**Background**

A coastal research company wants to sample sea water for days at a time without a crew or a chartered boat. It needs an unmanned, wing-sailed solar catamaran that carries water instruments and weather sensors and reports ashore.

**Goals**

- Carry 15 kg of submerged instruments, 7.5 kg under each hull. Each is 70 mm in diameter and 480 mm long, and can be changed without dismantling the boat.
- Sail in winds up to 16 m/s, where the wing gives 400 N. Turn it from broadside to feathered within 10 s in that wind.
- In a gale, hold and still turn the wing against 300 N m about its axis.
- Make way in a calm.
- Keep sensing for 36 hours without sun.
- Send data over 5G out to 50 nautical miles.
- Carry weather sensors in clean air.

**Constraints**

- 12 boats a year.
- At most 4.5 m long, 3.2 m wide, 3.3 m above the water and 0.6 m below it.
- At most 250 kg ready to sail.
- Comes apart with hand tools into loads that pass a 2.0 m gap.
- Stays afloat with any one hull compartment flooded.
- Salt water, full sun, -10 to 50 °C. Electrical enclosures to IP67.
- 25.6 V supply, to suit the owner's charging gear.
- A stop button on board cuts every drive but leaves the radio alive.
- Build cost below 40,000 euros without the water instruments.
- The maker is a marine robotics firm with a general workshop and an electronics bench. Its suppliers cover casting, moulding, forging, machining, sheet metal, plastics forming, printing, joinery and coating. None of them laminates composites.

**Design reasoning**

**What the wind asks**

I start with 400 N at 16 m/s. The dynamic pressure is 157 Pa, so at a lift coefficient of 1.14 the wing needs 400 / (157 x 1.14) = 2.2 m². The height limit would allow a narrower wing about 2.1 m high, but its lift would act 0.3 m higher and heel the boat more. I make it 1525 mm high, with a chord of 1600 mm at the foot and 1330 at the head.

The lift acts 2.42 m above the keel tips and the keels push back at about 0.19 m, so the heeling moment is 400 x 2.23 = 890 N m. With the hulls 2280 mm apart and my 185 kg design mass, the righting moment is 185 x 9.81 x 1.14 = 2070 N m. That is ample at 16 m/s.

The wing's axis lies 680 mm behind the leading edge. A quarter-chord axis would leave the drive almost nothing to do, but the trailing edge would then sweep 1234 mm and strike the whip aerial, which stands 1135 mm from the mast and higher than the wing's foot. From my axis it sweeps 920 mm. The price is that the lift acts 314 mm ahead of the axis: 400 x 0.314 = 126 N m, always trying to turn the wing broadside. The gale's 300 N m corresponds to 300 / 0.314 = 955 N of lift.

**A drive that must never let go**

A freed wing would swing broadside, so a slip clutch is out. A plain planetary drive would need a brake, and a failed brake would free the wing. I take a single-start worm, module 3 on a 40 mm pitch diameter, with a 60-tooth bronze wheel. Its lead angle is 4.3°, so it locks itself and holds without current.

A 150 W motor at 6000 rpm gives 0.24 N m. Through a 50:1 planetary head, an equal spur pair and the worm, the wing gets 0.24 x 50 x 0.75 x 0.97 x 60 x 0.35 = 183 N m, and about twice that at the motor's peak. That covers 126 N m continuously and 300 N m for a short time. The speed is 6000 / 3000 = 2 rpm, or 7.5 s for a quarter turn. The head carries 9 N m, 18 at peak, and is rated for 30. If the power fails, a crew feathers the wing with 15 turns of an 8 mm hex key in the worm shaft.

The output shaft runs in two 7009 bearings 348 mm apart. In the gale the upper one sees 955 x 1086 / 348 = 3.0 kN. The waist of the shaft is 36 mm across with a 25 mm bore, and 360 N m there gives 51 MPa of shear. The gale's bending is worst where the bore ends, at about 96 MPa; 316 yields at about 205. The keyseats' notches and fatigue are not worked out yet. No cable enters the wing, so it turns without stops.

The case is milled, since 12 a year would not pay for a casting pattern. The worm set is bought, because grinding worms in such numbers would eat into the cost aim.

The mast is a 60 x 3 aluminium tube. In the gale it sees 955 N x 565 mm at its socket, or 74 MPa. Torque goes another way: the ends of six M10 screws stand in the root rib and turn the skins. Each bears 300 / 0.055 / 6 = 910 N on 6 mm of plastic, about 15 MPa. Skins, ribs and edge strips are all ASA, so they swell alike, and the other ribs slide on the mast.

**Hulls that grow in the sun**

Laminate is not to be had here. Rotationally moulded polyethylene would be cheap, but it does not take glue. I vacuum form ASA from 4 mm sheet to a 3.1 mm skin, in halves that are bonded on laps behind the centre seam. Both hulls use the same pair of shells, so two forming tools serve all 48 shells a year. That serves the cost aim.

Such a thin skin needs support. Four plywood bulkheads and six ring frames, laser cut, leave no bay over 440 mm except the steering bay of 545, which its shelf halves. They stand 2.5 mm off the skin in gap-filling adhesive, which absorbs the forming error. Curved seats, keels, struts and cradles are printed in PA12: each follows the hull's curve, and at 24 to 48 a year none would repay a mould.

ASA grows about 67 millionths per kelvin more than aluminium. Over the 1365 mm between the feet that is 0.09 mm per kelvin, or 2.7 mm in 30 K. The fore feet are fast, and the aft plates slide 4 mm either way between acetal washers. At every foot, aluminium tubes through the deck carry the screws' preload, so no plastic is clamped.

**Roof and bridge in one**

The steady loads add up to 36 W, or 860 Wh a day. One 270 W module with four good sun hours and 30% losses yields 760 Wh, so I need two. Laid flat at deck level they would meet the waves. As a gable at 24° they shed spray, and their rafters lift the drive about 0.75 m and the control box almost 0.5 m above the water. Each module has its own charger, since the wing shades them unequally.

Waves rack one hull against the other and bend the rafters. A 40 x 40 x 2 box has a section modulus of 3.7 cm³. The front rafters are 100 x 40 x 2, with 8.0 cm³, and the rear ones have 3 mm walls. Knees spread the load at the deck ends. Its size and the fatigue of the welds must still be worked out. The front tie is bolted on, so it has no weld to crack.

**Steering, poles and wiring**

At 3 m/s a rudder takes about 200 N. With the force 22 mm behind the stock, that is 4.4 N m. A 300 N linear actuator on an 80 mm tiller gives 24 N m amidships and still 18.7 at the worse end of its 35° swing. Two ducted thrusters of 50 N each serve calms.

The instrument poles stand near the bows, ahead of the wing and, unless the wind is astern, out of its disturbed air. They are 40 x 2 tube, bonded 200 mm deep in blind sockets, so spray that runs down inside cannot reach the hull.

Two 25.6 V, 40 Ah batteries stand under screw hatches. Cables run along the deck rails and rear rafters to the ridge, with a plug at every hull foot and pole. The stop button drops a three-pole contactor that feeds all drives, while the logic has its own feed.

**Building and servicing**

The walls, shims and steering gear go onto the laps in a jig. The left shell is laid on and its glue fillets are tooled in the open; then the right shell closes the hull. The bridge is welded, anodised and bolted to the hulls. Drive, box, modules, poles and wing follow. An instrument unplugs under water and slides out aft. A battery lifts out by its handle.

**Check**

- Length 4.0 m, width 2.84 m over pole arm and fender: met.
- Height 2.87 m above water, draught about 0.5 m: met on the estimated waterline.
- Mass: not shown yet. My tally of the groups is about 212 kg, or 222 with the full 15 kg of instruments. That is over my 185 kg design figure but under 250. The second sail motor, its gears and its reserve battery come on top and can leave under a tenth in hand, so they must be tallied and the finished boat weighed.
- Road loads: met. The bridge with its modules is 1.64 m across its narrow side.
- Instruments, 7.5 kg a side: met. Even one ring's two walls of 6 x 24 mm see only 74 / 288 = 0.26 MPa; PA12 bears about 45, which leaves room for bending and waves.
- Feathering in 7.5 s at 16 m/s: met by calculation. Sailing: to be tested, since a lift coefficient of 1.14 is only assumed for so squat a wing; if it falls short, the wing must grow. Leeway is to be tested, since the short keels need about 2.5 m/s to hold the full side force.
- Gale: the motor's peak turns 300 N m. Holding is to be tested, since shaking can make a self-locking worm creep; if it does, its lead angle must shrink. The wing stays open and is to be tested: I expect single skin panels to dimple elastically from about 0.9 of that load, so thicker skins or closer ribs must be worked out first.
- Calm: to be tested.
- 36 hours: met with new, warm batteries. 2048 Wh / 36 h = 57 W, which leaves about 21 W for trimming and steering, with the thrusters off. Whether aged ones still give the sensors' 1300 Wh at -10 °C has to be worked out.
- 5G at 50 miles: missed with ordinary shore stations. From 2.6 m above water to a 100 m mast the radio horizon is about 26 nautical miles. Beyond that the logger keeps the data. By the same sum 50 miles takes a shore aerial about 435 m above the sea, so I must ask the buyer: is there such a station, or may a satellite link serve the outer waters?
- Weather sensors in clean air: met with the wind ahead or abeam; missed with the wind astern, when the wing stands upwind of them. The autopilot then turns the wing edge-on for each reading, which leaves only a thin wake, and the wind sensor stands about 0.1 m over the wing's head; whether its air is clean then is to be tested; if not, its pole must be taller.
- Flooding: to be tested. The largest compartment holds about 245 of a hull's 485 litres, and the rest exceeds half the boat's weight. The compartments must breathe as the hull warms, but an open 5 mm hole in a bulkhead would pass water once the trim dipped it. So each bulkhead has a membrane vent 70 mm below the deck, which lets air through and holds water back. How the flooded boat trims must be worked out before release.
- Temperature: met at the feet for the air's range if they are set at 20 °C: 30 K takes 2.7 of the 4 mm. If full sun warms the hull over 10 K more than the bridge, the slots must be longer. Batteries and electronics are to be tested at both ends of the range.
- Salt water and full sun: not shown. The ratchets are painted mild steel and must become stainless; the dark ASA wing's strength in the heat has to be worked out.
- IP67: to be tested.
- 25.6 V and stop button: met.
- 12 a year: met, with no tool dearer than a forming plug.
- Cost: not costed; every piece must be priced before release. Shared hull shells, printed seats and the bought worm set serve it.

The weakest spot is a wing locked broadside with dead drives. At about 25 m/s, 955 N x 2.23 m = 2.1 kN m, which is all that 185 kg can right, and the boat goes over; the 212 kg of my tally only delay that to about 26 m/s. Sparing a brake doesn't justify that, since the crew that comes with the key could be caught under it. The autopilot feathers the wing once the wind passes 18 m/s, where the heeling moment is 890 x (18 / 16)² = 1130 N m, about half of what rights the boat. That is no help once the drives are dead, so the worm must get a second motor like the first, under the same stop button, with its own driver and a reserve battery that feeds the logic too. A dead drive board would silence the autopilot and drop the contactor, so the second driver must be able to feather the wing without that board; where the motor finds room at the worm, and how much torque it loses in dragging the dead one round, have to be worked out. Feathering with a dead drive is therefore missed so far: this motor, its gears, its driver and the reserve battery are not in the model below yet, and must be before its release.

design.py (build123d, millimetres) builds the pieces and their assembly, and ends with product, the parts list, where each made piece names the folder of its shop programs. Its other words: bodies: what moves as one, the first standing still; joins: how the copies of a body hold; joints: a tree, each at 0 in the pose drawn; loops: pins that close a linkage; couples: gears, screws, belts and cables; cables: drawn only; order: each copy with the way it comes from, and how far; show: about six seconds of the product at work; stands: false if it is held, hung or bolted down; yearly: how many are made in a year; spec: the ratings, loads, sizes and flows of such a product; drives: what moves each axis; tools: tool points with their payload. Part 1 of 5:

FILE: design.py
"""Unmanned wing-sailed solar catamaran. x across, y aft, z up from the keel tips; the mast stands at x = y = 0."""
import math
from bisect import bisect
from collections import defaultdict, namedtuple
from functools import cache

from build123d import *


UP, DOWN, AFT, AHEAD, RIGHT, LEFT = (0, 0, 1), (0, 0, -1), (0, 1, 0), (0, -1, 0), (1, 0, 0), (-1, 0, 0)
ON_BASE = (Align.CENTER, Align.CENTER, Align.MIN)
SIDES = (-1, 1)
PITCH = {3: 0.5, 4: 0.7, 5: 0.8, 6: 1, 8: 1.25, 10: 1.5, 12: 1.5, 16: 1.5}  # M12 and M16 are gland threads
CLEAR = {3: 3.4, 4: 4.5, 5: 5.5, 6: 6.6, 8: 9, 10: 11, 16: 16.5}
WASHERS = {"Washer M5": (5.3, 10, 1), "Washer M8": (8.4, 16, 1.6), "Washer M16": (17, 30, 3), "Slide washer": (17, 30, 3), "Wide washer M5": (5.3, 15, 1.2), "Wide washer M6": (6.4, 18, 1.6),
           "Sealing washer M5": (5.7, 10, 1), "Sealing washer M6": (6.7, 11, 1), "Sealing washer M8": (8.7, 14, 1), "Sealing washer M10": (10.7, 18, 1.5)}  # bore, outside, thickness
SPONGE_T, SPONGE_GAP = 3, 2  # gaskets of closed-cell EPDM sponge, and the gap that they are squeezed to
LIMITER_BORE, LIMITER_D = 5.3, 8  # spacers that carry an M5 screw's load past a gasket
TUBE_PLAY = 0.5  # on the diameter, where drawn tube is bonded in a socket or over a spigot: the tube strays by 0.2, and the adhesive fills the rest
Drill = namedtuple("Drill", "at along d depth thread reamed")  # thread: the tapped depth, with d its major diameter


def holes(points, along, d, depth, thread=0, reamed=False):
    return [Drill(tuple(p), tuple(along), d, depth, thread, reamed) for p in points]


def tapped(points, along, d, thread):
    """Blind tapped holes, drilled two and a half pitches past the thread."""
    return holes(points, along, d, thread + 2.5 * PITCH[d], thread)


def tapped_through(points, along, d, wall):
    return holes(points, along, d, wall + 4 * PITCH[d], wall + 2.2 * PITCH[d])


def ring_of(count, circle, z=0, start=0):
    return [(circle / 2 * math.cos(a), circle / 2 * math.sin(a), z) for a in (math.radians(start + 360 * k / count) for k in range(count))]


def corners(x, y, z=0, about=0):
    return [(i * x / 2, about + j * y / 2, z) for i in SIDES for j in SIDES]


def level(points, z):
    return [(p[0], p[1], z) for p in points]


# A turned profile is a list of (radius, height); a third number chamfers that corner.

HULL_X, SKIN, BED = 1140, 3.1, 0.15  # BED: the adhesive in a seam, and under what is pressed onto the skin by hand
BOND, LAP_BOND = 2.5, 1  # all that the shells close over stands so far off the skin and off its laps, in gap-filling adhesive
FILLET_TOE, FILLET_LEG, FILLET_DEPTH = 0.6, 4, 10  # a bead of it stands out on both sides of each wall: height of its edge, its reach, and its peak inside the wall
SKIN_PLAY = 4  # on the diameter of the skin's holes, which stray with the forming and the heat; the adhesive fills it
TIE_Y, TUBE_Y, POLE_Y = -265, 1100, -1235
# Lines of the skin's inside: station, keel, deck, half breadth
LINES = [(-2057, 470, 741, 13), (-1880, 433, 762, 45), (-1640, 398, 784, 81), (-1235, 363, 818, 125), (-700, 346, 872, 170), (-265, 343, 893, 185),
         (400, 343, 896, 187), (1000, 351, 870, 170), (1400, 375, 830, 142), (1750, 411, 782, 109), (1937, 440, 742, 88)]
SECTION = [(0.3, 0.992), (0.55, 0.968), (0.76, 0.9), (0.92, 0.77), (1, 0.58), (0.96, 0.4), (0.82, 0.23), (0.58, 0.095), (0.3, 0.025)]  # shares of half breadth and depth
STEM, STERN = (16, 30), (45, 45)  # depth of the rounding in plan, radius of the corners in profile
END_STATIONS, MID_STATIONS, GIRTH_POINTS = (*((0.5 + 0.28 * k) ** 2 for k in range(24)), 58, 70, 85, 104, 126, 155, 190, 240), 36, 24
PORT_Y, PORT_GIRTH, PORT_THREAD = -1900, 0.2, 52  # port to the bow compartment, M52 x 2
PORT_RING = [(PORT_THREAD / 2, -10, 1), (32, -10, 0.5), (32, 0), (48, 0), (48, 1.5), (44, 5), (PORT_THREAD / 2, 5, 1)]
PORT_PLUG = [(0, -13), (PORT_THREAD / 2, -13, 1.5), (PORT_THREAD / 2, -4), (24.5, -4), (24.5, 0), (35, 0), (35, 2), (32, 4), (0, 4)]
PORT_WASHER, SQUEEZED = (PORT_THREAD + 0.4, 68, 1), 0.8  # 1 mm rubber is squeezed to 0.8
LAP_T, LAP_FORE, LAP_MIDDLE, LAP_AFT, LAP_BUTT, LAP_SPLIT = 2.5, -1850, 420, 1800, 3, 600
LAPS = {"Stem": (50, (-2100, LAP_FORE - LAP_BUTT), (-2100, LAP_FORE - LAP_BUTT)), "Keel": (50, (LAP_FORE, 1561), None), "Stern": (50, (1639, 2000), (LAP_AFT + LAP_BUTT, 2000)),  # width; from and to along the keel, and along the deck
        "Fore deck": (60, None, (LAP_FORE, -650)), "Middle deck": (60, None, (-470, LAP_MIDDLE)), "Main deck": (60, None, (LAP_MIDDLE + LAP_BUTT, 1359)), "Aft deck": (60, None, (1541, LAP_AFT))}
STEM_LAP_DEPTH, STEM_LAP_NOSE, STERN_LAP_DEPTH = 12, 22, 8  # the ends are too fine for an even lap, and are filled so deep
PLY, SHELF_PLY, FRAME_FIT = 6, 9, 0.5
TENON_X, TENON_HOLE = -15, 8.5  # a square tenon at the foot and head of each wall stands in a hole of the lap, and sets its station
BOLTS = corners(100, 150)  # four M10 at each foot
BACKING_T, BACKING_BAR, BACKING_WAIST, SHIM_WALL, SHIM_FLOOR = 12, 28, 8, 5, 2
BACKING_BAY = BOLTS[-1][1] + BACKING_BAR / 2 + BED  # walls stand close against the backings, and take their moments: one on either side of the pole, and a bulkhead under the end of each foot's plinth
BULKHEADS = {"Bow": POLE_Y - BACKING_BAY - PLY, "Battery": TIE_Y - BACKING_BAY - PLY, "Main": TUBE_Y + BACKING_BAY, "Stern": 1740}  # forward faces
BULKHEAD_GLANDS = {"Bow": [(0, 470)], "Battery": [(0, 850), (60, 450)], "Main": [(-45, 700), (0, 700), (45, 700)]}
BULKHEAD_VENT = (30, 70, CLEAR[16])  # across, below the deck, diameter: each compartment breathes through membrane vents, which hold back a flood, to the hull's own; clear of shims and floats
RING_FRAMES = {"Bow": (-1690, 34), "Pole": (POLE_Y + BACKING_BAY, 70), "Fore": (-770, 36), "Keel": (0, 50), "Middle": (440, 40), "Aft": (830, 36)}  # forward face, width: no bay of the skin is over 440, but for the one that the steering shelf halves
WALLS = {**{f"{name} bulkhead": y for name, y in BULKHEADS.items()}, **{f"{name} frame": y for name, (y, _) in RING_FRAMES.items()}}
WALL_SEATS = {"Bow bulkhead": "Pole", "Pole frame": "Pole", "Battery bulkhead": "Fore", "Main bulkhead": "Aft"}  # the shim that each of these is bonded to
LIMBER_D = 16  # lets bilge water through a frame
BILGE_SENSOR, BILGE_SENSORS = (24, 26, 14), {"Bow bulkhead": (AHEAD, 397), "Battery bulkhead": (AHEAD, 369), "Middle frame": (AFT, 369)}  # the wall that each is bonded to, its side of it, its height
BOW_FLOAT, STERN_FLOAT = (350, 56, 96, 520, 705), (140, 66, 80, 540, 690)  # length, half breadth at the tip and at the bulkhead, bottom, top
BATTERY_Y, BATTERY_D, BATTERY_H, BATTERY_Z, COLLAR_Z, SHELF_FRONT = -560, 150, 420, 406, 640, -665
HATCHES = {"Fore": Pos(0, BATTERY_Y, 900), "Middle": Pos(-145, 640, 855) * Rot(-2, -52, 0), "Aft": Pos(0, 1450, 841) * Rot(-7, 0, 0)}
HATCH_SEAT, HATCH_HOLE, HATCH_CLEAR, HATCH_THREAD = 204, 176.5, 160, 166
BATTERY_PAD_D, BATTERY_PAD_H = 60, 100  # squeezed to 68 under the lid
PLATE_T, FOOT_Z, POLE_PLATE_T, POLE_PLATE_Z = 6, 931, 8, 855  # thickness and underside of the foot plates, and of the poles' plates
FOOT_W, FOOT_L, FOOT_SHIFT, PLINTH_W = 236, 320, 55, 170  # a foot reaches further toward midships than toward its end
POLE_PLATE, POLE_PLINTH, PLINTH_WALL, PLINTH_RIM, PLINTH_R = (180, 230), (160, 210), 4, 10, 16
PLINTH_LID_T, FOOT_WAY_D = 3, 16
FOOT_REACH, FOOT_NOTCH = 130, (28, 97)  # a plate ends there under its rafter, and is notched outboard, where the hull's sockets stand in the plinth's lid
FOOT_SOCKETS = [(46, 152 + k * 36) for k in (-1, 0, 1)]  # outboard, and toward midships
GLAND_NUT, NUT_PLAY, NUT_RAIL = (22, 5), 0.4, (30, 8)  # the sockets' nuts lie captive in a rail under the lid, so that each socket screws out from above
# A hull grows 0.09 more than the bridge for each kelvin. The aft plates slide 4 either way between acetal washers, on bushes that take the screws' preload
SLIDE, SLIDE_PLATE_T, SLIDE_BUSH_D, SLIDE_SLOT, SLIDE_FLANGE = 4, 8, 16, 16.4, (30, 3)
SLIDE_PLAY = 0.4  # under a bush's flange, so that it never clamps the plate; each foot's plinth is bedded to a gauge, with its lid no higher than the tubes' seals
SLIDE_BUSH_L = SLIDE_PLATE_T + 2 * WASHERS["Slide washer"][2] + SLIDE_PLAY
PLINTH_TOPS = {"Pole": POLE_PLATE_Z, "Fore": FOOT_Z, "Aft": FOOT_Z + PLATE_T - SLIDE_PLATE_T - WASHERS["Slide washer"][2]}
SEATS = {"Pole": (POLE_Y, 790), "Fore": (TIE_Y, 872), "Aft": (TUBE_Y, 840)}  # station, top of the backing plate
FEET = [(TIE_Y, 1), (TUBE_Y, -1)]  # station, the way to midships
DECK_TUBE_D, DECK_TUBE_WALL, PILLAR_D = 20, 4, 29  # a tube bonded through plinth, skin and shim carries each M10 screw's preload from plate to backing
POT_PLAY = 2  # on the diameter: each of these tubes drops freely through its holes, is centred on the backing by a screw, and is potted
UNDER_SCREWS, UNDER_W, UNDER_L, UNDER_BAR, UNDER_PAD = corners(64, 160), 84, 190, 20, 30  # four M6 under the hull
PADS = {"Keel": (-100, 332, 362), "Cradle": (340, 332, 362), "Strut": (1440, 360, 410)}  # station, flange's underside, top of the shim inside
# Each of these screws clamps stainless steel only: a bonded seal, a flanged sleeve, and a blind nut that is potted in the shim
UNDER_SLEEVE_D, UNDER_SLEEVE_FLANGE, SLEEVE_PLAY = 10, (18, 2), 0.4
BACKING_NUT_FLATS, BACKING_NUT_HEX, BACKING_NUT_D, BACKING_NUT_H, BACKING_NUT_SUNK = 19, 4, 12, 18, 3
BACKING_NUT_HOLE = tapped([(0, 0, 0)], UP, 6, 12)
BOTTOM_SOCKETS, BOTTOM_GIRTH = {"Instrument": 660, "Thruster": 1266}, -0.43  # stations of the through-hull sockets, clear of the seam and of the way that the instrument slides out
BOSS_D, BOSS_H, BOSS_PAD_D, BOSS_GRIP, WET_STEM = 44, 5, 70, 18, 32  # the stem of each clamps the skin between a boss outside and a pad inside
KEEL_ROOT, KEEL_TAPER, KEEL_SWEEP, KEEL_THICK = 330, 0.4, 5, 0.12
FOIL_WALL, FOIL_CORE, KEEL_WEBS = 4, (0.05, 0.8), (-85, -15)  # keel and rudder are hollow: their wall, the hollow's start and length as shares of the chord, and the keel's webs
SONDE_D, SONDE_L, SONDE_Z, CRADLE_RINGS = 70, 480, 276, (-45, 45)
THRUSTER_Z, THRUSTER_BOSS, THRUSTER_SCREWS = 290, 52, [(0, -12), (0, 12)]
STRAPS_Y, STRAP_W, STRAP_T, RATCHET_Y = (-965, 1305), 30, 1.6, -875
DECK_STRAP = [(-1118, 88), (-1030, 50), (-950, 21), (-875, 15), (-800, 42), (-700, 100), (-560, 126), (-400, 124), (-250, 118), (-60, 114)]  # station, offset
FENDER_D, FENDER_GIRTH = 54, (0.105, 0.345)

# ---- Steering
RUDDER_Y, RUDDER_RANGE, TILLER_R, RAM_LENGTH, RAM_STROKE = 1600, 35, 80, 255, 100  # ram: pin to pin, at mid stroke
RUDDER_ROOT, RUDDER_TIP, RUDDER_SPAN, RUDDER_THICK, RUDDER_TOP = 180, 120, 290, 0.18, 379.5
SHELF_Z, RUDDER_TUBE_Z, RUDDER_TUBE_L, RUDDER_TUBE_D = 610, 383, 257, 40
SHELVES = {"Battery": (SHELF_FRONT, BULKHEADS["Battery"], COLLAR_Z, PLY), "Steering": (BULKHEADS["Main"] + PLY, BULKHEADS["Stern"], SHELF_Z, SHELF_PLY)}  # from, to, underside, thickness
BUSH_L, BUSH_FLANGE, TILLER_T, TILLER_Z = 30, 3, 20, 643.3
RUDDER_TUBE = [(15, 0, 0.5), (RUDDER_TUBE_D / 2, 0, 0.5), (RUDDER_TUBE_D / 2, RUDDER_TUBE_L, 0.5), (15, RUDDER_TUBE_L, 0.5), (15, RUDDER_TUBE_L - BUSH_L - 7.2),
               (13, RUDDER_TUBE_L - BUSH_L - 7.2), (13, BUSH_L + 1), (15, BUSH_L + 1)]
BUSH = [(10.12, -BUSH_L, 0.5), (15.04, -BUSH_L, 0.8), (15.04, 0), (19, 0), (19, BUSH_FLANGE, 0.5), (10.12, BUSH_FLANGE, 0.5)]  # the bore closes 0.1 when it is pressed in and wet
STOCK_Z = 240
STOCK = [(0, 0), (9.98, 0, 1), (9.98, TILLER_Z - STOCK_Z, 0.5), (7.99, TILLER_Z - STOCK_Z), (7.99, TILLER_Z + TILLER_T - 0.5 - STOCK_Z, 0.5), (0, TILLER_Z + TILLER_T - 0.5 - STOCK_Z)]
STOCK_END, STOCK_KEY = tapped([(0, 0, STOCK[-1][1])], DOWN, 6, 14), (5, 5, 16)  # DIN 6885 keys: width, height, length
BLADE_PINS_Z = (290, 355)
STOCK_PINS = holes([(-10, 0, z - STOCK_Z) for z in BLADE_PINS_Z], RIGHT, 6, 23, reamed=True)
STOCK_BORE = holes([(0, 0, 0)], UP, 12, 105)  # inside the blade, where its moment runs out
TILLER_HOLES = tapped_through([(TILLER_R, 0, TILLER_T)], DOWN, 6, TILLER_T)
POST_H = TILLER_Z + TILLER_T - SHELF_Z - SHELF_PLY
RAM_POST = [(0, 0), (22, 0, 0.5), (22, 5, 0.5), (12, 5), (12, POST_H, 0.5), (0, POST_H)]
RAM_POST_HOLES = tapped([(0, 0, 0)], UP, 8, 17) + tapped([(0, 0, POST_H)], DOWN, 6, 13)
RAM_EYE, RAM_Z = 15.4, TILLER_Z + TILLER_T + 8
LEAK_PROBE = (-60, 1420)

# ---- Bridge
BAR_W, BAR_H, BAR_WALL, RAFTER_H = 40, 50, 2, 40
RAFTER_W, RAFTER_WALLS = 100, {"Front": 2, "Rear": 3}  # wide under the modules, since they carry the waves' racking from hull to hull
TIE_L, BEAM_Z, RIDGE_X, RIDGE_Z = 2510, FOOT_Z + PLATE_T, 180, 1400  # RIDGE_Z: top of the ridge rails
SLOPE, PANEL_W, PANEL_L, PANEL_T = 24, 992, 1640, 35
PANEL_TOP, PANEL_Y = (220, 1425), 450  # the module's upper edge, and its middle
CELL, CELL_PITCH, CELL_ROWS, CELLS = 154, 160, 6, 10
RAFTERS_Y = tuple(y + way * BOLTS[-1][1] for y, way in FEET)
RAIL_FROM, RAIL_TO = RAFTERS_Y[0] - RAFTER_W / 2, RAFTERS_Y[1] + RAFTER_W / 2
KNEE_T, KNEE_L, KNEE_HEEL, KNEE_TOE, KNEE_SAG = 3, 350, 92, 3, 9  # a knee under each side wall of a rafter: its run along the rafter and on the foot plate, and its hollow edge, whose toe is ground fair
RAIL_END_TOE, RAIL_END_DRAIN = 75, 10  # a web closes each end of a deck rail, and carries the rafter on to the outer bolts
TIE_BOLTS = [side * HULL_X + i * 94 for side in SIDES for i in SIDES]  # the tie is bolted on, and so has no weld to crack
KEY_WAY_D = 34  # through a rafter, to the foot's screw under it
RAFTER_RUN = HULL_X - RIDGE_X - BAR_W
HANGERS_Y, HANGER_X = (480, 850), 60
GUSSET_T, GUSSET_X, GUSSET_DEPTH = 3, 340, 92
CLAMP_T, CLAMP_R, CLAMP_W, CLAMP_LIP, CLAMP_SET = 2, 2, 40, 12, 2  # a clamp slides CLAMP_SET either way in its slot, until its lip bites on the sloping frame
UPPER_CLAMPS_Y, LOWER_CLAMPS_Y, LOWER_CLAMP_X = (-185, 1000), (20, 820), HULL_X + 4
END_CLAMP_FOOT, END_CLAMP_WEB, END_CLAMP_LIP, END_CLAMP_GAP, END_CLAMP_R = 10, 6, 5, 4, 3.5  # the lower clamps are solid, since they alone hold that edge down
DRIVE_BOLTS = [(i * RIDGE_X, y) for i in SIDES for y in (-130, 85)]
TUBE_D, REAR_TUBE_WALL, TUBE_L, TUBE_CLAMP, TUBE_CLAMP_X, TUBE_BOLTS = 40, 1.5, 2520, (36, 84, 25), 99, 60
# Tubes carry each bolt's preload through its box section: diameter, wall, length. Those that are welded in lose their temper, and are thick-walled
CRUSH_TUBES = {"Rail tube M6": (12, 2.5, BAR_H), "Rail tube M8": (16, 3.5, BAR_H), "Rafter tube": (12, 2.5, RAFTER_H), "Tie tube": (12, 1.5, BAR_H)}
TUBE_HOLE = {name: d + 0.1 for name, (d, *_) in CRUSH_TUBES.items()}
RIDGE_DRAIN_D, RIDGE_DRAINS_Y = 8, (-158, 1055)  # the gussets dam the ridge rails' ends: sea, rain and the anodising bath leave through the floor
RIDGE_RAIL_HOLES = (holes([(0, y - RAIL_FROM, BAR_H) for _, y in DRIVE_BOLTS[:2]], DOWN, TUBE_HOLE["Rail tube M8"], BAR_H + 1)
                    + holes([(0, y - RAIL_FROM, BAR_H) for y in UPPER_CLAMPS_Y], DOWN, TUBE_HOLE["Rail tube M6"], BAR_H + 1)
                    + holes([(0, y - RAIL_FROM, 0) for y in RIDGE_DRAINS_Y], UP, RIDGE_DRAIN_D, 5))
DECK_RAIL_HOLES = holes([(LOWER_CLAMP_X - HULL_X, y - RAIL_FROM - KNEE_T, BAR_H) for y in LOWER_CLAMPS_Y], DOWN, TUBE_HOLE["Rail tube M6"], BAR_H + 1)
TIE_HOLES = holes([(x, 0, BAR_H) for x in TIE_BOLTS], DOWN, TUBE_HOLE["Tie tube"], BAR_H + 1)
CROSS_VENTS = holes([(i * 140, 0, 0) for i in SIDES], UP, 6, 5)  # they vent the weld and drain the anodising bath
CROSS_HOLES = holes([(i * HANGER_X, 0, BAR_H) for i in SIDES], DOWN, TUBE_HOLE["Rail tube M8"], BAR_H + 1) + CROSS_VENTS
RAIL_LOOP, RAFTER_LOOP, RAIL_TIES_Y, RAFTER_TIES = (BAR_W, BAR_H + 20), (RAFTER_H, RAFTER_W + 30), (300, 540, 760), (180, 380, 580)  # cable ties round a bar and its bundle; the last: down the slope
RAFTER_X, MODULE_BOLT = RIDGE_X + (BAR_W + RAFTER_RUN) / 2, 24  # MODULE_BOLT: the frame's mounting holes, from its edge
RAFTER_MIDDLE = (RAFTER_X - PANEL_TOP[0] + (PANEL_T + RAFTER_H / 2) * math.sin(math.radians(SLOPE))) / math.cos(math.radians(SLOPE))
PLUMB = Vector(UP).rotate(Axis.Y, -SLOPE)  # up, as a rafter sees it
KEY_WAY = Vector((HULL_X + BOLTS[0][0] - RAFTER_X) / math.cos(math.radians(SLOPE)), 0, 0) + PLUMB * RAFTER_H
RAFTER_HOLES = holes([(MODULE_BOLT - RAFTER_MIDDLE, 0, -RAFTER_H / 2)], UP, TUBE_HOLE["Rafter tube"], RAFTER_H + 1) + holes([KEY_WAY], -PLUMB, KEY_WAY_D, 2 * RAFTER_H)  # the second drains it too
JUNCTION_AT = (246, 1150)  # down the slope and aft
DECK_PLATE_T, DECK_PLATE = 3, (300, 190, 1195)  # width, from, to

# ---- Sail drive, packed with grease
# The worm set is bought: a ground single-start worm and its throated wheel. The lead angle of 4.3 degrees locks itself
# At the wing: 0.24 N m x 50 x 0.75 (planetary head) x 0.97 (spur pair) x 60 x 0.35 (worm, starting) = 182 N m, and twice that at the motor's peak
MODULE, WHEEL_TEETH, WORM_D, WHEEL_FACE, FLANK = 3, 60, 40, 28, math.tan(math.radians(20))
LEAD, WHEEL_PITCH_R = math.pi * MODULE, MODULE * WHEEL_TEETH / 2
WORM_X, WORM_Z, WORM_THREAD, WORM_SLACK = WHEEL_PITCH_R + WORM_D / 2, 1366, 60, 0.2
CASE_R, CASE_X, CASE_Z, CASE_H, CASE_FLOOR, WHEEL_ROOM, WORM_BORE, SEAT_D = 108, 148, 1330, 70, 10, 96, 50, 90  # the lid lies metal to metal on the case, so that the shims keep their setting
CASE_BOSS_D, CASE_RELIEF = 124, 3  # outside the bearing seat's boss the floor is that much thinner
LID_T, LID_PILOT, LID_NOSE = 8, 66, -249
LID_Z = RIDGE_Z + LID_T
LID_SCREWS = [*level(ring_of(8, 204)[2:7], 0), *[(x, j * y, 0) for x, y in ((66, 96), (140, 55)) for j in SIDES]]
LID_DOWELS = [(140, 0, 0), ring_of(1, 204, 0, 157.5)[0]]
LID_VENT = (0, 80, LID_T)
SEAT_SCREWS, SLEEVE_SCREWS, GLAND_SCREWS, CAP_SCREWS, ENCODER_SCREWS, MAST_SCREWS = ring_of(6, 104), ring_of(8, 108, 0, 22.5), ring_of(4, 84, 0, 45), ring_of(4, 78, 0, 45), ring_of(3, 56, 0, 90), ring_of(6, 110, 0, 30)
SPUR_MODULE, SPUR_TEETH, SPUR_FACE, SPUR_BORE, SPUR_Y, SPUR_KEY = 1.5, 30, 18, 12, 123, (4, 4, 16)
MOTOR_X = WORM_X - SPUR_MODULE * SPUR_TEETH
END_T, END_H, GEAR_ROOM, GEAR_CASE_L, GEAR_CASE_X = 6, 66, 26, 42, (MOTOR_X - 33, CASE_X)
# The end plates are drawn as seen along the worm, about its axis, with +x toward the motor
COVER_SCREWS = corners(52, 52)
HOOD_SCREWS = [(WORM_X - MOTOR_X + x, y, 0) for x, y, _ in COVER_SCREWS]
GEAR_CASE_SCREWS = [*((WORM_X - GEAR_CASE_X[1] + 7, y, 0) for _, y, _ in COVER_SCREWS[:2]), *HOOD_SCREWS]
GEAR_CASE_DOWELS, DOWEL_DEPTH = [(-30, 13, 0), (72, -15, 0)], 7  # they set the spur pair's centres
MOTOR_SCREWS = [(WORM_X - MOTOR_X + x, y, 0) for x, y, _ in ring_of(4, 40, 0, 45)]
MOTOR_D, MOTOR_L, MOTOR_PILOT, MOTOR_Y, COVER_L, COVER_WALL = 52, 187, 32, CASE_R + END_T + GEAR_CASE_L, 213, 6
SHIM_T, MAIN_SHIM, WORM_SHIM = 0.5, (60, 74.9), (40, 49.9)  # DIN 988 shims, picked at assembly for an end float of 0.05 to 0.1
CASE_HOLES = (tapped(level(LID_SCREWS, CASE_H), DOWN, 5, 13) + holes(level(LID_DOWELS, CASE_H), DOWN, 6, 12, reamed=True) + tapped_through(SEAT_SCREWS, UP, 5, CASE_FLOOR)
              + tapped([(WORM_X - x, -CASE_R, WORM_Z - CASE_Z + z) for x, z, _ in COVER_SCREWS], AFT, 5, 12) + tapped([(WORM_X - x, CASE_R, WORM_Z - CASE_Z + z) for x, z, _ in GEAR_CASE_SCREWS], AHEAD, 5, 12.5))
CASE_DOWEL_HOLES = holes([(WORM_X - x, CASE_R, WORM_Z - CASE_Z + z) for x, z, _ in GEAR_CASE_DOWELS], AHEAD, 5, DOWEL_DEPTH + 3, reamed=True)
GEAR_CASE_HOLES = (holes(level(GEAR_CASE_SCREWS, GEAR_CASE_L), DOWN, CLEAR[5], GEAR_CASE_L + 1) + holes(level(MOTOR_SCREWS, GEAR_CASE_L), DOWN, CLEAR[5], 9)
                   + holes(GEAR_CASE_DOWELS, UP, 5.03, DOWEL_DEPTH + 3, reamed=True))
MAIN_BEARING, WORM_BEARING = (45, 75, 16), (20, 42, 12)  # 7009, 6004
SEAT_Z, LOWER_Z, WHEEL_Z, UPPER_Z, HUB_Z, SHAFT_Z = 1296, 1324, 1346, 1672, 1708, 1312
SHAFT_SEAL, SUMP_SEAL_Z, TOP_SEAL_Z = (45, 62, 7), 1315, 8  # both open upward: one keeps grease and wear off the encoder; the other, in the gland ring and under a V-ring, keeps the sea out
# The lower seal goes in from below, against a lip, once the shaft is pressed home: until then a tubular anvil reaches the bearing's inner ring through that lip
SEAL_R, SEAL_STOP, SEAL_STOP_T, ANVIL_WAY = SHAFT_SEAL[1] / 2, SUMP_SEAL_Z + SHAFT_SEAL[2] - SEAT_Z, 1.5, 58
SEAT = [(33, 0, 0.5), (SEAT_D / 2, 0, 0.5), (SEAT_D / 2, 26), (59, 26, 0.5), (59, 34, 0.5), (SEAT_D / 2 - 0.02, 34), (SEAT_D / 2 - 0.02, 44, 0.8), (37.49, 44, 0.8), (37.49, LOWER_Z - SEAT_Z),
        (SEAL_R, LOWER_Z - SEAT_Z), (SEAL_R, SEAL_STOP + SEAL_STOP_T), (ANVIL_WAY / 2, SEAL_STOP + SEAL_STOP_T), (ANVIL_WAY / 2, SEAL_STOP), (SEAL_R, SEAL_STOP), (SEAL_R, 17, 0.8), (33, 17)]
SEAT_HOLES = holes(level(SEAT_SCREWS, CASE_Z - SEAT_Z), DOWN, CLEAR[5], 9) + tapped(CAP_SCREWS, UP, 4, 11)
ENCODER_CAP = [(0, 0), (SEAT_D / 2, 0, 0.5), (SEAT_D / 2, 8, 0.3), (32.9, 8), (32.9, 19.4, 0.5), (23, 19.4, 0.3), (23, 8), (0, 8)]
ENCODER_CAP_Z, ENCODER_BOARD_D, BOARD_T = SEAT_Z - 8, 65, 1.6
ENCODER_CAP_HOLES = holes(CAP_SCREWS, UP, CLEAR[4], 9) + tapped(level(ENCODER_SCREWS, 19.4), DOWN, 3, 8)
ENCODER_CAP_GLAND = tapped_through([(0, 0, 0)], UP, 12, 8)
SPACER = [(22.55, 0, 0.3), (27, 0, 0.3), (27, 6, 0.3), (22.55, 6, 0.3)]
WHEEL_HUB, WHEEL_HUB_D, WHEEL_WEB, WHEEL_RIM_D, WHEEL_D, WHEEL_MIDDLE = 52, 66, 8, 160, MODULE * (WHEEL_TEETH + 3), WORM_Z - WHEEL_Z
WHEEL_SIDE = [(WHEEL_HUB_D / 2, WHEEL_WEB / 2), (WHEEL_RIM_D / 2 + 1, WHEEL_WEB / 2)]
WHEEL_CENTRE = [(22.51, 0, 0.5), (WHEEL_HUB_D / 2, 0, 0.5), *[(r, WHEEL_MIDDLE - z) for r, z in WHEEL_SIDE], *[(r, WHEEL_MIDDLE + z) for r, z in reversed(WHEEL_SIDE)], (WHEEL_HUB_D / 2, WHEEL_HUB, 0.5), (22.51, WHEEL_HUB, 0.8)]
WHEEL_HOLES = holes(ring_of(6, 113, WHEEL_MIDDLE + WHEEL_WEB / 2, 30), DOWN, 32, WHEEL_WEB + 1)
WHEEL_KEY, HUB_KEY, HUB_H = (14, 9, 50), (12, 8, 40), 50
TAPER, TAPER_Z, SHAFT_TOP = 0.1, HUB_Z - 5, HUB_Z + HUB_H - 2  # the hub is drawn down a 1:10 taper, in jointing paste: it has no play, and needs no shoulder


def taper_r(z):
    return 22.505 - (z - TAPER_Z) * TAPER / 2


SHAFT_WAIST = [(25, 1410), (18, 1425), (21, 1652), (25, 1662)]  # it follows the bending moment, and is drilled out from below
MAGNET_PLUG_D, MAGNET_PLUG_L = 28, 10
OUTPUT_SHAFT = [(r, z - SHAFT_Z, *c) for r, z, *c in [(0, SHAFT_Z + MAGNET_PLUG_L), (MAGNET_PLUG_D / 2, SHAFT_Z + MAGNET_PLUG_L), (MAGNET_PLUG_D / 2, SHAFT_Z, 0.5), (22.505, SHAFT_Z, 1),
                                                      (22.505, WHEEL_Z + WHEEL_HUB), (25, WHEEL_Z + WHEEL_HUB, 0.5), *SHAFT_WAIST, (25, UPPER_Z, 0.5), (22.505, UPPER_Z),
                                                      (22.505, TAPER_Z), (taper_r(SHAFT_TOP), SHAFT_TOP, 1), (0, SHAFT_TOP)]]
SHAFT_ENDS = holes([(0, 0, 0)], UP, 25, 290) + tapped([(0, 0, OUTPUT_SHAFT[-1][1])], DOWN, 10, 26)
MAGNET_PLUG = [(0, 0), (MAGNET_PLUG_D / 2 - 0.03, 0, 0.3), (MAGNET_PLUG_D / 2 - 0.03, MAGNET_PLUG_L, 0.3), (0, MAGNET_PLUG_L)]
MAGNET_SEAT = holes([(0, 0, 0)], UP, 6.1, 3)
SHAFT_KEYS = [(WHEEL_KEY, 45, WHEEL_Z + WHEEL_HUB / 2 - SHAFT_Z), (HUB_KEY, 42, HUB_Z + HUB_H / 2 - 1 - SHAFT_Z)]  # key, seat diameter, middle
COLUMN_D, SLEEVE_H = 70, UPPER_Z + MAIN_BEARING[2] + 2 - LID_Z
SLEEVE = [(29.5, -6, 0.5), (LID_PILOT / 2 - 0.02, -6, 0.8), (LID_PILOT / 2 - 0.02, 0), (62, 0, 0.5), (62, 10, 0.5), (40, 10), (40, 57, 2), (COLUMN_D / 2, 57), (COLUMN_D / 2, SLEEVE_H - 48), (46, SLEEVE_H - 22),
          (46, SLEEVE_H, 0.5), (37.5, SLEEVE_H, 0.5), (37.5, UPPER_Z - LID_Z - SHIM_T), (29.5, UPPER_Z - LID_Z - SHIM_T)]
SLEEVE_HOLES = holes(SLEEVE_SCREWS, UP, CLEAR[8], 11) + tapped(level(GLAND_SCREWS, SLEEVE_H), DOWN, 4, 11)
GLAND_RING = [(31, SHIM_T - 2, 0.8), (37.45, SHIM_T - 2, 0.5), (37.45, 0), (46, 0, 0.5), (46, 10, 0.5), (23.5, 10, 0.3), (23.5, TOP_SEAL_Z), (31, TOP_SEAL_Z)]
GLAND_RING_HOLES = holes(level(GLAND_SCREWS, 10), DOWN, CLEAR[4], 11)
HUB = [(taper_r(HUB_Z), 0, 0.8), (70, 0, 0.5), (70, 14, 0.5), (29.98, 14), (29.98, HUB_H, 1), (taper_r(HUB_Z + HUB_H), HUB_H)]  # flange 140, six M10 on 110, spigot 60
HUB_WASHER = (10.5, 50, 10)
FLANGE_WINDOWS, FLANGE_WINDOW_D = ring_of(6, 106), 25  # between the screws, in the hub and the mast's foot
HUB_HOLES = holes(MAST_SCREWS, UP, CLEAR[10], 15) + holes(FLANGE_WINDOWS, UP, FLANGE_WINDOW_D, 15)
CARRIER_Y, WORM_BEARING_Y, WORM_Y = 68, 70, -96
CARRIER_L = CASE_R - CARRIER_Y - SHIM_T
CARRIER = [(21, 0, 0.5), (WORM_BORE / 2 - 0.015, 0, 0.8), (WORM_BORE / 2 - 0.015, CARRIER_L, 0.5), (8.5, CARRIER_L, 0.3), (8.5, 27), (14, 27), (14, 23.5, 0.3), (14.5, 23.5),
           (14.5, 14.5), (21, 14.5)]  # the ball bearing floats, so that the 51102 takes the thrust; its turning washer has 0.5 of room all round
THRUST_Y, THRUST_COLLAR_T = 86, 3
THRUST_COLLAR = [(7.52, 0, 0.3), (12.5, 0, 0.3), (12.5, THRUST_COLLAR_T, 0.3), (7.52, THRUST_COLLAR_T, 0.3)]  # it backs that washer past the 23 that a 51102 asks
HAND_KEY, HAND_KEY_DEPTH = 8, 9  # with the drives dead, 15 turns of an ISO 2936 key in the worm shaft's front end feather the wing from broadside
HAND_KEY_HOLE, COVER_PORT = holes([(0, 0, 0)], UP, HAND_KEY, HAND_KEY_DEPTH + 2), tapped_through([(0, 0, END_T)], DOWN, 16, END_T)
WORM_TIP, WORM_ROOT = WORM_D / 2 + MODULE, WORM_D / 2 - 1.25 * MODULE
WORM_HOLE, WORM_HUB, WORM_HUB_D, WORM_PIN_Y = 24, 20, 32, -40  # the worm lies against a shoulder, and is cross-pinned through its hub
WORM = [(WORM_HOLE / 2, -WORM_THREAD / 2 - WORM_HUB, 0.5), (WORM_HUB_D / 2, -WORM_THREAD / 2 - WORM_HUB, 0.5), (WORM_HUB_D / 2, -WORM_THREAD / 2), (WORM_TIP, -WORM_THREAD / 2), (WORM_TIP, WORM_THREAD / 2), (WORM_HOLE / 2, WORM_THREAD / 2, 0.5)]
WORM_JOURNAL = [(WORM_HOLE / 2 - 0.005, WORM_BEARING_Y, 0.3), (10.005, WORM_BEARING_Y), (10.005, THRUST_Y - THRUST_COLLAR_T, 0.5), (7.5, THRUST_Y - THRUST_COLLAR_T)]
WORM_SHAFT = [(r, y - WORM_Y, *c) for r, y, *c in [(0, WORM_Y), (7.5, WORM_Y, 0.5), *[(r, -y, *c) for r, y, *c in reversed(WORM_JOURNAL)], (WORM_JOURNAL[0][0], WORM_THREAD / 2), (15, WORM_THREAD / 2),
                                                    (15, WORM_THREAD / 2 + 8, 0.5), (WORM_JOURNAL[0][0], WORM_THREAD / 2 + 8), *WORM_JOURNAL, (7.5, SPUR_Y, 0.5), (5.99, SPUR_Y), (5.99, SPUR_Y + SPUR_FACE - 0.3, 0.5), (0, SPUR_Y + SPUR_FACE - 0.3)]]
WORM_END = tapped([(0, 0, WORM_SHAFT[-1][1])], DOWN, 5, 12)
WORM_PIN, WORM_PIN_HOLE = (6, 30), holes([(-WORM_HOLE / 2, 0, WORM_PIN_Y - WORM_Y)], RIGHT, 6, WORM_HOLE + 3, reamed=True)
SPUR_BLANK = [(SPUR_BORE / 2, 0, 0.3), (SPUR_MODULE * (SPUR_TEETH / 2 + 1), 0), (SPUR_MODULE * (SPUR_TEETH / 2 + 1), SPUR_FACE), (SPUR_BORE / 2, SPUR_FACE, 0.3)]

SAIL_ANGLE, WING_FOOT, WING_HEAD, FOOT_CHORD, HEAD_CHORD, NOSE = -5, 1655, 3180, 1600, 1330, 680
WING_THICK, WING_SKIN, WING_TAIL, SEAM = 0.11, 1.3, 3, 2  # NACA 0011; WING_TAIL: the radius of the trailing edge
SKIN_WALLS = {"Lower": (2, 1.7), "Middle": (2, 1.7), "Upper": (1.5, WING_SKIN)}  # sheet, and wall as formed: the lower tiers carry the torque of those above; all lie flush inside
TIER = (WING_HEAD - WING_FOOT + SEAM) / 3
TIERS = {name: (WING_FOOT + k * TIER, WING_FOOT + (k + 1) * TIER - SEAM) for k, name in enumerate(("Lower", "Middle", "Upper"))}
# Skins, ribs and strips are of one plastic and swell alike in the sun; only the root rib is fast, and the others slide on the mast
MAST_FOOT_Z, FOOT_FLANGE, MAST_D, MAST_WALL, MAST_TOP = HUB_Z + 14, 18, 60, 3, 2960
CAP_T, RIB_T, SEAM_RIB_T, RIB_BORE = 3, 6, 12, MAST_D + 0.6
RIBS = {"Foot cap": (WING_FOOT, CAP_T, 146), "Root rib": (MAST_FOOT_Z + FOOT_FLANGE, RIB_T, 74.3), "Lower rib": (1880, RIB_T, RIB_BORE), "Second rib": (2020, RIB_T, RIB_BORE),
        "Lower seam rib": (TIERS["Lower"][1] + (SEAM - SEAM_RIB_T) / 2, SEAM_RIB_T, RIB_BORE),
        "Middle rib": (2415, RIB_T, RIB_BORE), "Upper seam rib": (TIERS["Middle"][1] + (SEAM - SEAM_RIB_T) / 2, SEAM_RIB_T, RIB_BORE), "Upper rib": (2925, RIB_T, RIB_BORE), "Head cap": (WING_HEAD - CAP_T, CAP_T, 0)}  # height, thickness, mast hole
RIB_WEBS, RIB_PAD, RIB_BAYS, RIB_TRUSS = {RIB_T: 8, SEAM_RIB_T: 6}, 12, 5, (0.025, 0.87)  # bars of a rib's truss by its thickness, the land round the mast, bays ahead of it and behind it, and their ends as shares of the chord
ROOT_PAD_R, ROOT_PIN_D = 76, 10.2  # the ends of the six flange screws stand in the root rib, and turn the wing
NOSE_LAP, TAIL_STRIP, TAIL_SLOPE = 18, (4, 30), 0.13  # strips behind the skins' butts: depth from the nose; from and to ahead of the trailing edge, and the section's slope there
MAST_FOOT = [(30, 0, 0.8), (70, 0, 0.5), (70, FOOT_FLANGE, 0.5), (37, FOOT_FLANGE), (37, 130, 0.8), ((MAST_D + TUBE_PLAY) / 2, 130, 0.8), ((MAST_D + TUBE_PLAY) / 2, 58), (26.5, 58), (26.5, 54), (30, 54)]
MAST_Z, MAST_BOLT_Z = MAST_FOOT_Z + 58, 40
MAST_FOOT_HOLES = tapped_through(MAST_SCREWS, UP, 10, FOOT_FLANGE) + holes(FLANGE_WINDOWS, UP, FLANGE_WINDOW_D, FOOT_FLANGE + 1) + holes([(0, -37, 58 + MAST_BOLT_Z)], AFT, CLEAR[8], 76)
MAST_HOLES = holes([(0, -MAST_D / 2, MAST_BOLT_Z)], AFT, CLEAR[8], MAST_D + 2)

POLE_D, ARM_D, TUBE_WALL, SOCKET_D, SOCKET_DEPTH, SOCKET_H = 40, 30, 2, 50, 200, 65
POLE_Z = POLE_PLATE_Z + POLE_PLATE_T + SOCKET_H - SOCKET_DEPTH
POLE_TOPS, ARMS = (3105, 2826), [(-1, 2950), (1, 2728)]  # left and right pole; side and height of each arm
ARM_REACH, ARM_END, UPRIGHT_L, CABLE_HOLE, GROMMET_BORE, GROMMET_L = 295, 340, 95, 16, 13.4, 9
POLE_BOLT_Z, POLE_EXIT_Z = SOCKET_DEPTH - 48, SOCKET_DEPTH - 30  # the pole is bonded in its socket, which carries the moment past these holes; it comes off with its plate
POLE_TAB, POLE_TAB_Y, POLE_SOCKETS = (96, 36, 3), 100, [(32 * k, 20) for k in (0, -1, 1)]  # an upright tab on the plate holds the plugs of the pole's cables in grommets
LINE_PLUG_D, LINE_PLUG_L, LINE_PLUG_Y = 13.8, 90, 128  # they are in-line pairs, sealed at both ends; their coupling rings lie free, aft of the plate
POLE_BUNG_L, POLE_DRAIN_D = SOCKET_DEPTH - SOCKET_H + 6, 6  # closed-cell foam fills the pole's foot to just above the plate, where a drain leads aft through pole and socket
POLE_BUNG_D, POLE_DRAIN_Z = POLE_D - 2 * TUBE_WALL - 0.1, POLE_BUNG_L + POLE_DRAIN_D / 2
SOCKET_TAIL_D, SOCKET_TAIL_L = 46, SOCKET_DEPTH - SOCKET_H - POLE_PLATE_T - 2  # under the plate the socket is turned down
SOCKET = [(0, -6), (SOCKET_TAIL_D / 2, -6, 1), (SOCKET_TAIL_D / 2, SOCKET_TAIL_L), (SOCKET_D / 2, SOCKET_TAIL_L, 1),
          (SOCKET_D / 2, SOCKET_DEPTH - SOCKET_H), (28, SOCKET_DEPTH - SOCKET_H), (28, SOCKET_DEPTH - SOCKET_H + 3, 0.5), (SOCKET_D / 2, SOCKET_DEPTH - SOCKET_H + 3),
          (SOCKET_D / 2, SOCKET_DEPTH, 0.8), ((POLE_D + TUBE_PLAY) / 2, SOCKET_DEPTH, 0.8), ((POLE_D + TUBE_PLAY) / 2, 0), (0, 0)]
SOCKET_HOLES = (holes([(-SOCKET_D / 2, 0, POLE_BOLT_Z)], RIGHT, CLEAR[6], SOCKET_D + 2) + holes([(0, SOCKET_D / 2, POLE_EXIT_Z)], AHEAD, CABLE_HOLE, 9)
                + holes([(0, SOCKET_D / 2, POLE_DRAIN_Z)], AHEAD, POLE_DRAIN_D, 9))
POLE_HOLES = (holes([(-POLE_D / 2, 0, POLE_BOLT_Z)], RIGHT, CLEAR[6], POLE_D + 2) + holes([(0, POLE_D / 2, POLE_EXIT_Z)], AHEAD, CABLE_HOLE, 7)
              + holes([(0, POLE_D / 2, POLE_DRAIN_Z)], AHEAD, POLE_DRAIN_D, 7))
ARM_POLE_HOLES = [h for side, z in ARMS for h in holes([(side * POLE_D / 2, 0, z - POLE_Z)], (-side, 0, 0), CABLE_HOLE, 6)]
TEES = {"Pole tee": (POLE_D, 56, 38), "Arm tee": (ARM_D, 44, 30), "Radome collar": (POLE_D, 60, 0)}  # bore, length, reach of the branch past the bore
TEE_WALL, TEE_EAR, TEE_EAR_W, TEE_SLIT, TEE_BRANCH = 4, 17, 16, 2, 37
ARM_FROM = POLE_D / 2 + TEE_WALL
ARM_HOLES = holes([(ARM_D / 2, 0, ARM_REACH - ARM_FROM)], LEFT, CABLE_HOLE, 6)
POLE_SPIGOT, ARM_SPIGOT = (d - 2 * TUBE_WALL - TUBE_PLAY for d in (POLE_D, ARM_D))
TUBE_PLUG = [(0, -12), (ARM_SPIGOT / 2, -12, 1), (ARM_SPIGOT / 2, 0), (ARM_D / 2, 0), (ARM_D / 2, 4, 2), (0, 4)]
MOUNT_D, MOUNT_PITCH, MOUNT_L, MOUNT_BORE = 25.4, 25.4 / 14, 20, 12  # 1 inch, 14 threads: the marine antenna mount


def mount_profile(spigot, spigot_l, body, body_l):
    top = body_l + MOUNT_L
    return [(MOUNT_BORE / 2, -spigot_l, 0.5), (spigot / 2, -spigot_l, 0.8), (spigot / 2, 0), (body / 2, 0), (body / 2, body_l, 0.5), (11.2, body_l), (11.2, body_l + 4), (MOUNT_D / 2, body_l + 4), (MOUNT_D / 2, top, 1.3), (MOUNT_BORE / 2, top, 0.5)]


MOUNTS = {"Pole mount": (POLE_SPIGOT, 30, POLE_D, 5), "Upright mount": (ARM_SPIGOT, 25, ARM_D, 5), "Radome stem": (POLE_D, 30, 46, 138)}  # spigot and body: diameter, length
MOUNT_HOLLOWS = {"Radome stem": holes([(0, 0, -MOUNTS["Radome stem"][1])], UP, 32, 155)}

# ---- Ridge equipment
CAMERA_AT, STOP_AT, NOSE_CAMERA = (-40, -172), (32, -228), (45, 1330)  # the last: across and height on the front gusset
CAMERA_SCREWS, STOP_SCREWS = [(0, -52), (0, 52)], [(-26, 0), (26, 0)]
ROUTER, ROUTER_Y, ROUTER_SCREWS = (90, 320, 84), 360, [(0, -110), (0, 50)]
POSTS = {"Light sensor": (0, 955), "Lamp": (0, 1150), "Whip aerial": (110, 1130)}

LID_HOLES = (holes(level(LID_SCREWS, LID_T), DOWN, CLEAR[5], LID_T + 1) + holes(level(LID_DOWELS, LID_T), DOWN, 6.05, LID_T + 3, reamed=True) + tapped_through(level(SLEEVE_SCREWS, LID_T), DOWN, 8, LID_T)
             + tapped_through([LID_VENT], DOWN, 16, LID_T) + tapped_through([(at[0] + x, at[1] + y, LID_T) for at, screws in ((CAMERA_AT, CAMERA_SCREWS), (STOP_AT, STOP_SCREWS)) for x, y in screws], DOWN, 5, LID_T))

# ---- Control box. Its own frame: x ahead, y up, z from the closed side toward the door
BOX_L, BOX_H, BOX_DEPTH, BOX_T, BOX_R, BOX_Y, BOX_SIDE = 470, 370, 229, 2, 2, 665, 120
BOX_Z = RIDGE_Z - BAR_H - BOX_H / 2
FRAME_T, FRAME_W, DOOR_T = 6, 22, 2.5
DOOR_SCREWS = [(i * (BOX_L - FRAME_W) / 4, j * (BOX_H - FRAME_W) / 4, 0) for i in range(-2, 3) for j in range(-2, 3) if 2 in (abs(i), abs(j))]
TRAY, TRAY_Z, TRAY_STUDS = (416, 316), 14, corners(392, 292)
FRONT_GLANDS = dict(zip(("sail motor", "stop", "encoder", "bow camera", "camera"), [(95, 46 + 36 * k) for k in range(5)]))
REAR_GLANDS = dict(zip(("right solar", "router", "lamp", "left solar", "whip", "light", "vent", "weather", "right battery", "positioning", "compass", "left battery", "right ram", "right leak", "left leak", "left ram",
                        "right thruster", "right instrument", "left instrument", "left thruster", "data"), [(y, z) for y in (135, 97, 59, 21, -17, -55) for z in (88, 126, 164, 202)]))
ISOLATORS, ISOLATOR_SCREWS = {"solar": (-115, 88), "main": (-115, 150)}, [(-20, 0), (20, 0)]
ROOF_BOSSES = [(y - BOX_Y, BOX_SIDE - i * HANGER_X) for y in HANGERS_Y for i in SIDES]  # blind and seal-welded, so that no screw passes the roof
ROOF_BOSS = [(0, -22), (11, -22, 1), (11, -BOX_T), (8, -BOX_T), (8, 0), (0, 0)]
ROOF_BOSS_HOLE = tapped([(0, 0, 0)], DOWN, 8, 14)
UNITS = {"Charger": ((113, 100, 60), [(-135, 92), (-10, 92)]), "Autopilot": ((85, 45, 20), [(135, 122)]), "Logger": ((90, 60, 25), [(135, 52)]), "Fuse block": ((95, 60, 35), [(-145, -10), (-140, -90)]),
         "Contactor": ((60, 45, 50), [(-50, -10)]), "Thruster controller": ((70, 32, 16), [(-50, -75), (-50, -122)]), "Battery monitor": ((70, 36, 25), [(35, 10)])}  # size, places on the tray
BOARD, BOARD_AT, BOARD_LIFT = (190, 110), (92, -75), 10
BOARD_SCREWS = [(x, j * 50) for x in (-90, 0, 90) for j in SIDES]
BOARD_PLUGS = {"logic": (-77, 36), "drives": (-58, 36), "sail motor": (-40, 36), "left ram": (-17, 36), "right ram": (11, 36), "coil": (32, 36), "stop": (46, 36), "encoder": (65, 36), "lamp": (83, 36),
               "left instrument": (-76, -38), "right instrument": (-56, -38), "weather": (-36, -38), "light": (-16, -38), "logger": (4, -38), "autopilot": (24, -38), "left leak": (41, -38), "right leak": (55, -38), "router": (69, -38)}


def unit_screws(size):
    return [(i * (size[0] / 2 - 7), i * (size[1] / 2 - 7)) for i in SIDES]


# ======== Shared features
def broken(profile):
    """The points of a turned profile, with its chamfers."""
    points = []
    for k, corner in enumerate(profile):
        here = Vector(corner[:2])
        if len(corner) == 2:
            points.append(tuple(corner))
            continue
        for other in (profile[k - 1], profile[(k + 1) % len(profile)]):
            points.append(tuple(here + (Vector(other[:2]) - here).normalized() * corner[2])[:2])
    return points


def half_section(profile):
    """The sketch that is revolved about Z."""
    return Plane.XZ * Face(Wire.make_polygon(broken(profile)))


def drill(features, clean=True):
    """Cuts drilled, reamed and tapped holes from the part that is being built."""
    cutters = []
    for h in features:
        core = (h.d - PITCH[h.d] if h.thread else h.d) / 2
        point = 0 if h.d > 25 else core / math.tan(math.radians(59))
        steps = [(h.d / 2, 0), (h.d / 2, h.thread), (core, h.thread)] if h.thread else [(core, 0)]
        cutters.append(Plane(h.at, z_dir=h.along) * Solid.revolve(half_section([(0, 0), *steps, (core, h.depth), (0, h.depth + point)]), 360, Axis.Z))
    if cutters:
        add(cutters, mode=Mode.SUBTRACT, clean=clean)


def pierce(points, d):
    """Cuts round holes from the sketch that is being drawn."""
    if points:
        with Locations(*[p[:2] for p in points]):
            Circle(d / 2, mode=Mode.SUBTRACT)


KEY_DEPTH = {4: 2.5, 5: 3, 12: 5, 14: 5.5}  # DIN 6885: depth in the shaft, by width


def keyway_depth(key, d):
    return d / 2 + key[1] - KEY_DEPTH[key[0]] + 0.3


def keyway(key, d, length):
    """Broaches a keyway along Z on the +X side of a bore."""
    Box(keyway_depth(key, d), key[0] + 0.02, length, align=(Align.MIN, Align.CENTER, Align.MIN), mode=Mode.SUBTRACT)


def key_place(key, d, z):
    return Plane((d / 2 - KEY_DEPTH[key[0]], 0, z), x_dir=UP, z_dir=RIGHT)


def keyseat(key, d, z):
    """Mills a key's seat into the +X side of a shaft."""
    with BuildSketch(key_place(key, d, z)) as seat:
        SlotOverall(key[2], key[0])
    extrude(seat.sketch, key[1], mode=Mode.SUBTRACT)


def turned(profile, features=()):
    with BuildPart() as p:
        revolve(half_section(profile), Axis.Z)
        drill(features)
    return p.part


def top_hat(bore, d, length, flange):
    """The profile of a sleeve that hangs under a flange of that diameter and thickness."""
    return [(bore / 2, -length), (d / 2, -length, 0.3), (d / 2, 0), (flange[0] / 2, 0), (flange[0] / 2, flange[1], 0.3), (bore / 2, flange[1])]


def tube(d, wall, length, features=()):
    with BuildPart() as p:
        with BuildSketch():
            Circle(d / 2)
            Circle(d / 2 - wall, mode=Mode.SUBTRACT)
        extrude(amount=length)
        drill(features)
    return p.part


def facing(at, way):
    """The place of a piece whose own +Z points that way."""
    return Plane(tuple(at), z_dir=tuple(way)).location


def foil(chord, thick, tail, inset=0.0, upto=1.0):
    """Half a NACA four-digit section from the nose aft, as (half thickness, distance), moved in by inset."""
    def point(s):
        u = s * s
        return Vector(5 * thick * chord * (0.2969 * s - 0.126 * u - 0.3516 * u ** 2 + 0.2843 * u ** 3 - 0.1036 * u ** 4) + tail * u, chord * u)
    spots = [math.sqrt(upto) * k / 16 for k in range(17)]
    ways = [(point(s + 1e-5) - point(s - 1e-5)).normalized() for s in spots]
    return [tuple(point(s) + Vector(-way.Y, way.X) * inset)[:2] for s, way in zip(spots, ways)]


def foil_face(points, nose, z):
    """The whole section, with its nose at y = nose."""
    right = [Vector(x, nose + y, z) for x, y in points]
    around = [Vector(-p.X, p.Y, z) for p in right[:0:-1]] + right
    return Face(Wire([Edge.make_spline(around, parameters=list(range(len(around)))), Edge.make_line(around[-1], around[0])]))


# ======== Standard parts
@cache
def make_cap_screw(d, length):
    """ISO 4762"""
    head, socket = {3: (5.5, 2.5), 4: (7, 3), 5: (8.5, 4), 6: (10, 5), 8: (13, 6), 10: (16, 8)}[d]
    with BuildPart() as p:
        revolve(half_section([(0, -length), (d / 2, -length, 0.1 * d), (d / 2, 0), (head / 2, 0), (head / 2, d, 0.08 * d), (0, d)]), Axis.Z)
        with BuildSketch(Plane.XY.offset(d)):
            RegularPolygon(socket / 2, 6, major_radius=False)
        extrude(amount=-0.55 * d, mode=Mode.SUBTRACT)
    return p.part


@cache
def make_lock_nut(d):
    """ISO 7040"""
    flats, height, whole = {5: (8, 4.7, 6.2), 6: (10, 5.2, 7), 8: (13, 6.8, 9.2)}[d]
    with BuildPart() as p:
        with BuildSketch():
            RegularPolygon(flats / 2, 6, major_radius=False)
        extrude(amount=height)
        with Locations((0, 0, height)):
            Cone(0.47 * flats, 0.4 * flats, whole - height, align=ON_BASE)
        Cylinder(d / 2, whole, align=ON_BASE, mode=Mode.SUBTRACT)
    return p.part


@cache
def make_thin_nut(flats, height):
    """M16 x 1.5"""
    with BuildPart() as p:
        with BuildSketch():
            RegularPolygon(flats / 2, 6, major_radius=False)
            Circle(8, mode=Mode.SUBTRACT)
        extrude(amount=height)
    return p.part


@cache
def make_gland(d, thread=8):
    flats, cap, height, bore = {12: (15, 16.7, 22, 6.5), 16: (19, 21.2, 25, 9.6)}[d]
    with BuildPart() as p:
        revolve(half_section([(0, -thread), (d / 2, -thread), (d / 2, 0), (0.4 * flats, 0), (0.4 * flats, 5.5), (cap / 2, 5.5), (cap / 2, height - 5), (0.4 * flats, height), (0, height)]), Axis.Z)
        with BuildSketch():
            RegularPolygon(flats / 2, 6, major_radius=False)
        extrude(amount=3.5)
        Cylinder(bore / 2, 2 * height + 2, mode=Mode.SUBTRACT)
    return p.part


@cache
def make_breather(stem=11):
    """A membrane vent, M16 x 1.5."""
    return turned([(0, -stem), (8, -stem), (8, 0), (10.5, 0), (10.5, 8, 2), (0, 8)])


@cache
def make_blanking_plug():
    """M16 x 1.5, with a socket for the key that turns the worm."""
    with BuildPart() as p:
        revolve(half_section([(0, -8), (8, -8, 0.8), (8, 0), (10.5, 0), (10.5, 3, 0.5), (0, 3)]), Axis.Z)
        with BuildSketch(Plane.XY.offset(3)):
            RegularPolygon(HAND_KEY / 2, 6, major_radius=False)
        extrude(amount=-7, mode=Mode.SUBTRACT)
    return p.part


@cache
def make_line_plug():
    """Plug and socket, each moulded onto its cable, and their coupling ring, drawn as one with a plain bore"""
    half = [(9, 8), (LINE_PLUG_D / 2, 8), (LINE_PLUG_D / 2, LINE_PLUG_L / 2 - 9), (4.5, LINE_PLUG_L / 2), (3.1, LINE_PLUG_L / 2)]
    return turned([*half, *[(r, -z) for r, z in reversed(half)]])


@cache
def make_bulkhead_plug(stem=15):
    """A panel socket with an M16 x 1.5 stem and its plug, drawn as one, with a plain bore in which the two cables meet"""
    with BuildPart() as p:
        revolve(half_section([(4.8, -stem), (8, -stem), (8, 0), (9, 0), (9, 8), (12, 8), (12, 22), (9.5, 22), (9.5, 40, 2), (4.8, 40)]), Axis.Z)
        with BuildSketch():
            RegularPolygon(11, 6, major_radius=False)
            Circle(4.8, mode=Mode.SUBTRACT)
        extrude(amount=3.5)
    return p.part


@cache
def make_ring(bore, outside, height):
    """A washer, spacer or plain ring."""
    return turned([(bore / 2, 0), (outside / 2, 0), (outside / 2, height), (bore / 2, height)])


@cache
def make_pin(d, length):
    """A dowel, stud or disc."""
    return turned([(0, 0), (d / 2, 0, 0.06 * d), (d / 2, length, 0.06 * d), (0, length)])


@cache
def make_key(width, height, length):
    """DIN 6885 A"""
    with BuildPart() as p:
        with BuildSketch():
            SlotOverall(length, width)
        extrude(amount=height)
    return p.part


@cache
def make_inner_ring(bore, outside, width):
    land = (bore + 0.32 * (outside - bore)) / 2
    return turned([(bore / 2, 0, 0.5), (land, 0), (land, width), (bore / 2, width, 0.5)])


@cache
def make_outer_ring(bore, outside, width):
    inside = (bore + 0.35 * (outside - bore)) / 2
    return turned([(inside, 0), (outside / 2, 0, 0.3), (outside / 2, width, 0.3), (inside, width)])


@cache
def make_lip_seal(bore, outside, width):
    """DIN 3760 A"""
    return turned([(outside / 2, 0), (outside / 2, width), (bore / 2 + 1, width), (bore / 2, 2), (bore / 2 + 1.5, 1), (bore / 2 + 2.5, width - 1.5), (outside / 2 - 1.5, width - 1.5), (outside / 2 - 1.5, 0)])


@cache
def make_v_ring():
    """VA-45 as fitted, with its lip on z = 0."""
    return turned([(22, 2.2), (26.6, 0), (27.5, 0), (23.8, 2.6), (27.5, 3.1), (27.5, 7), (22, 7)])
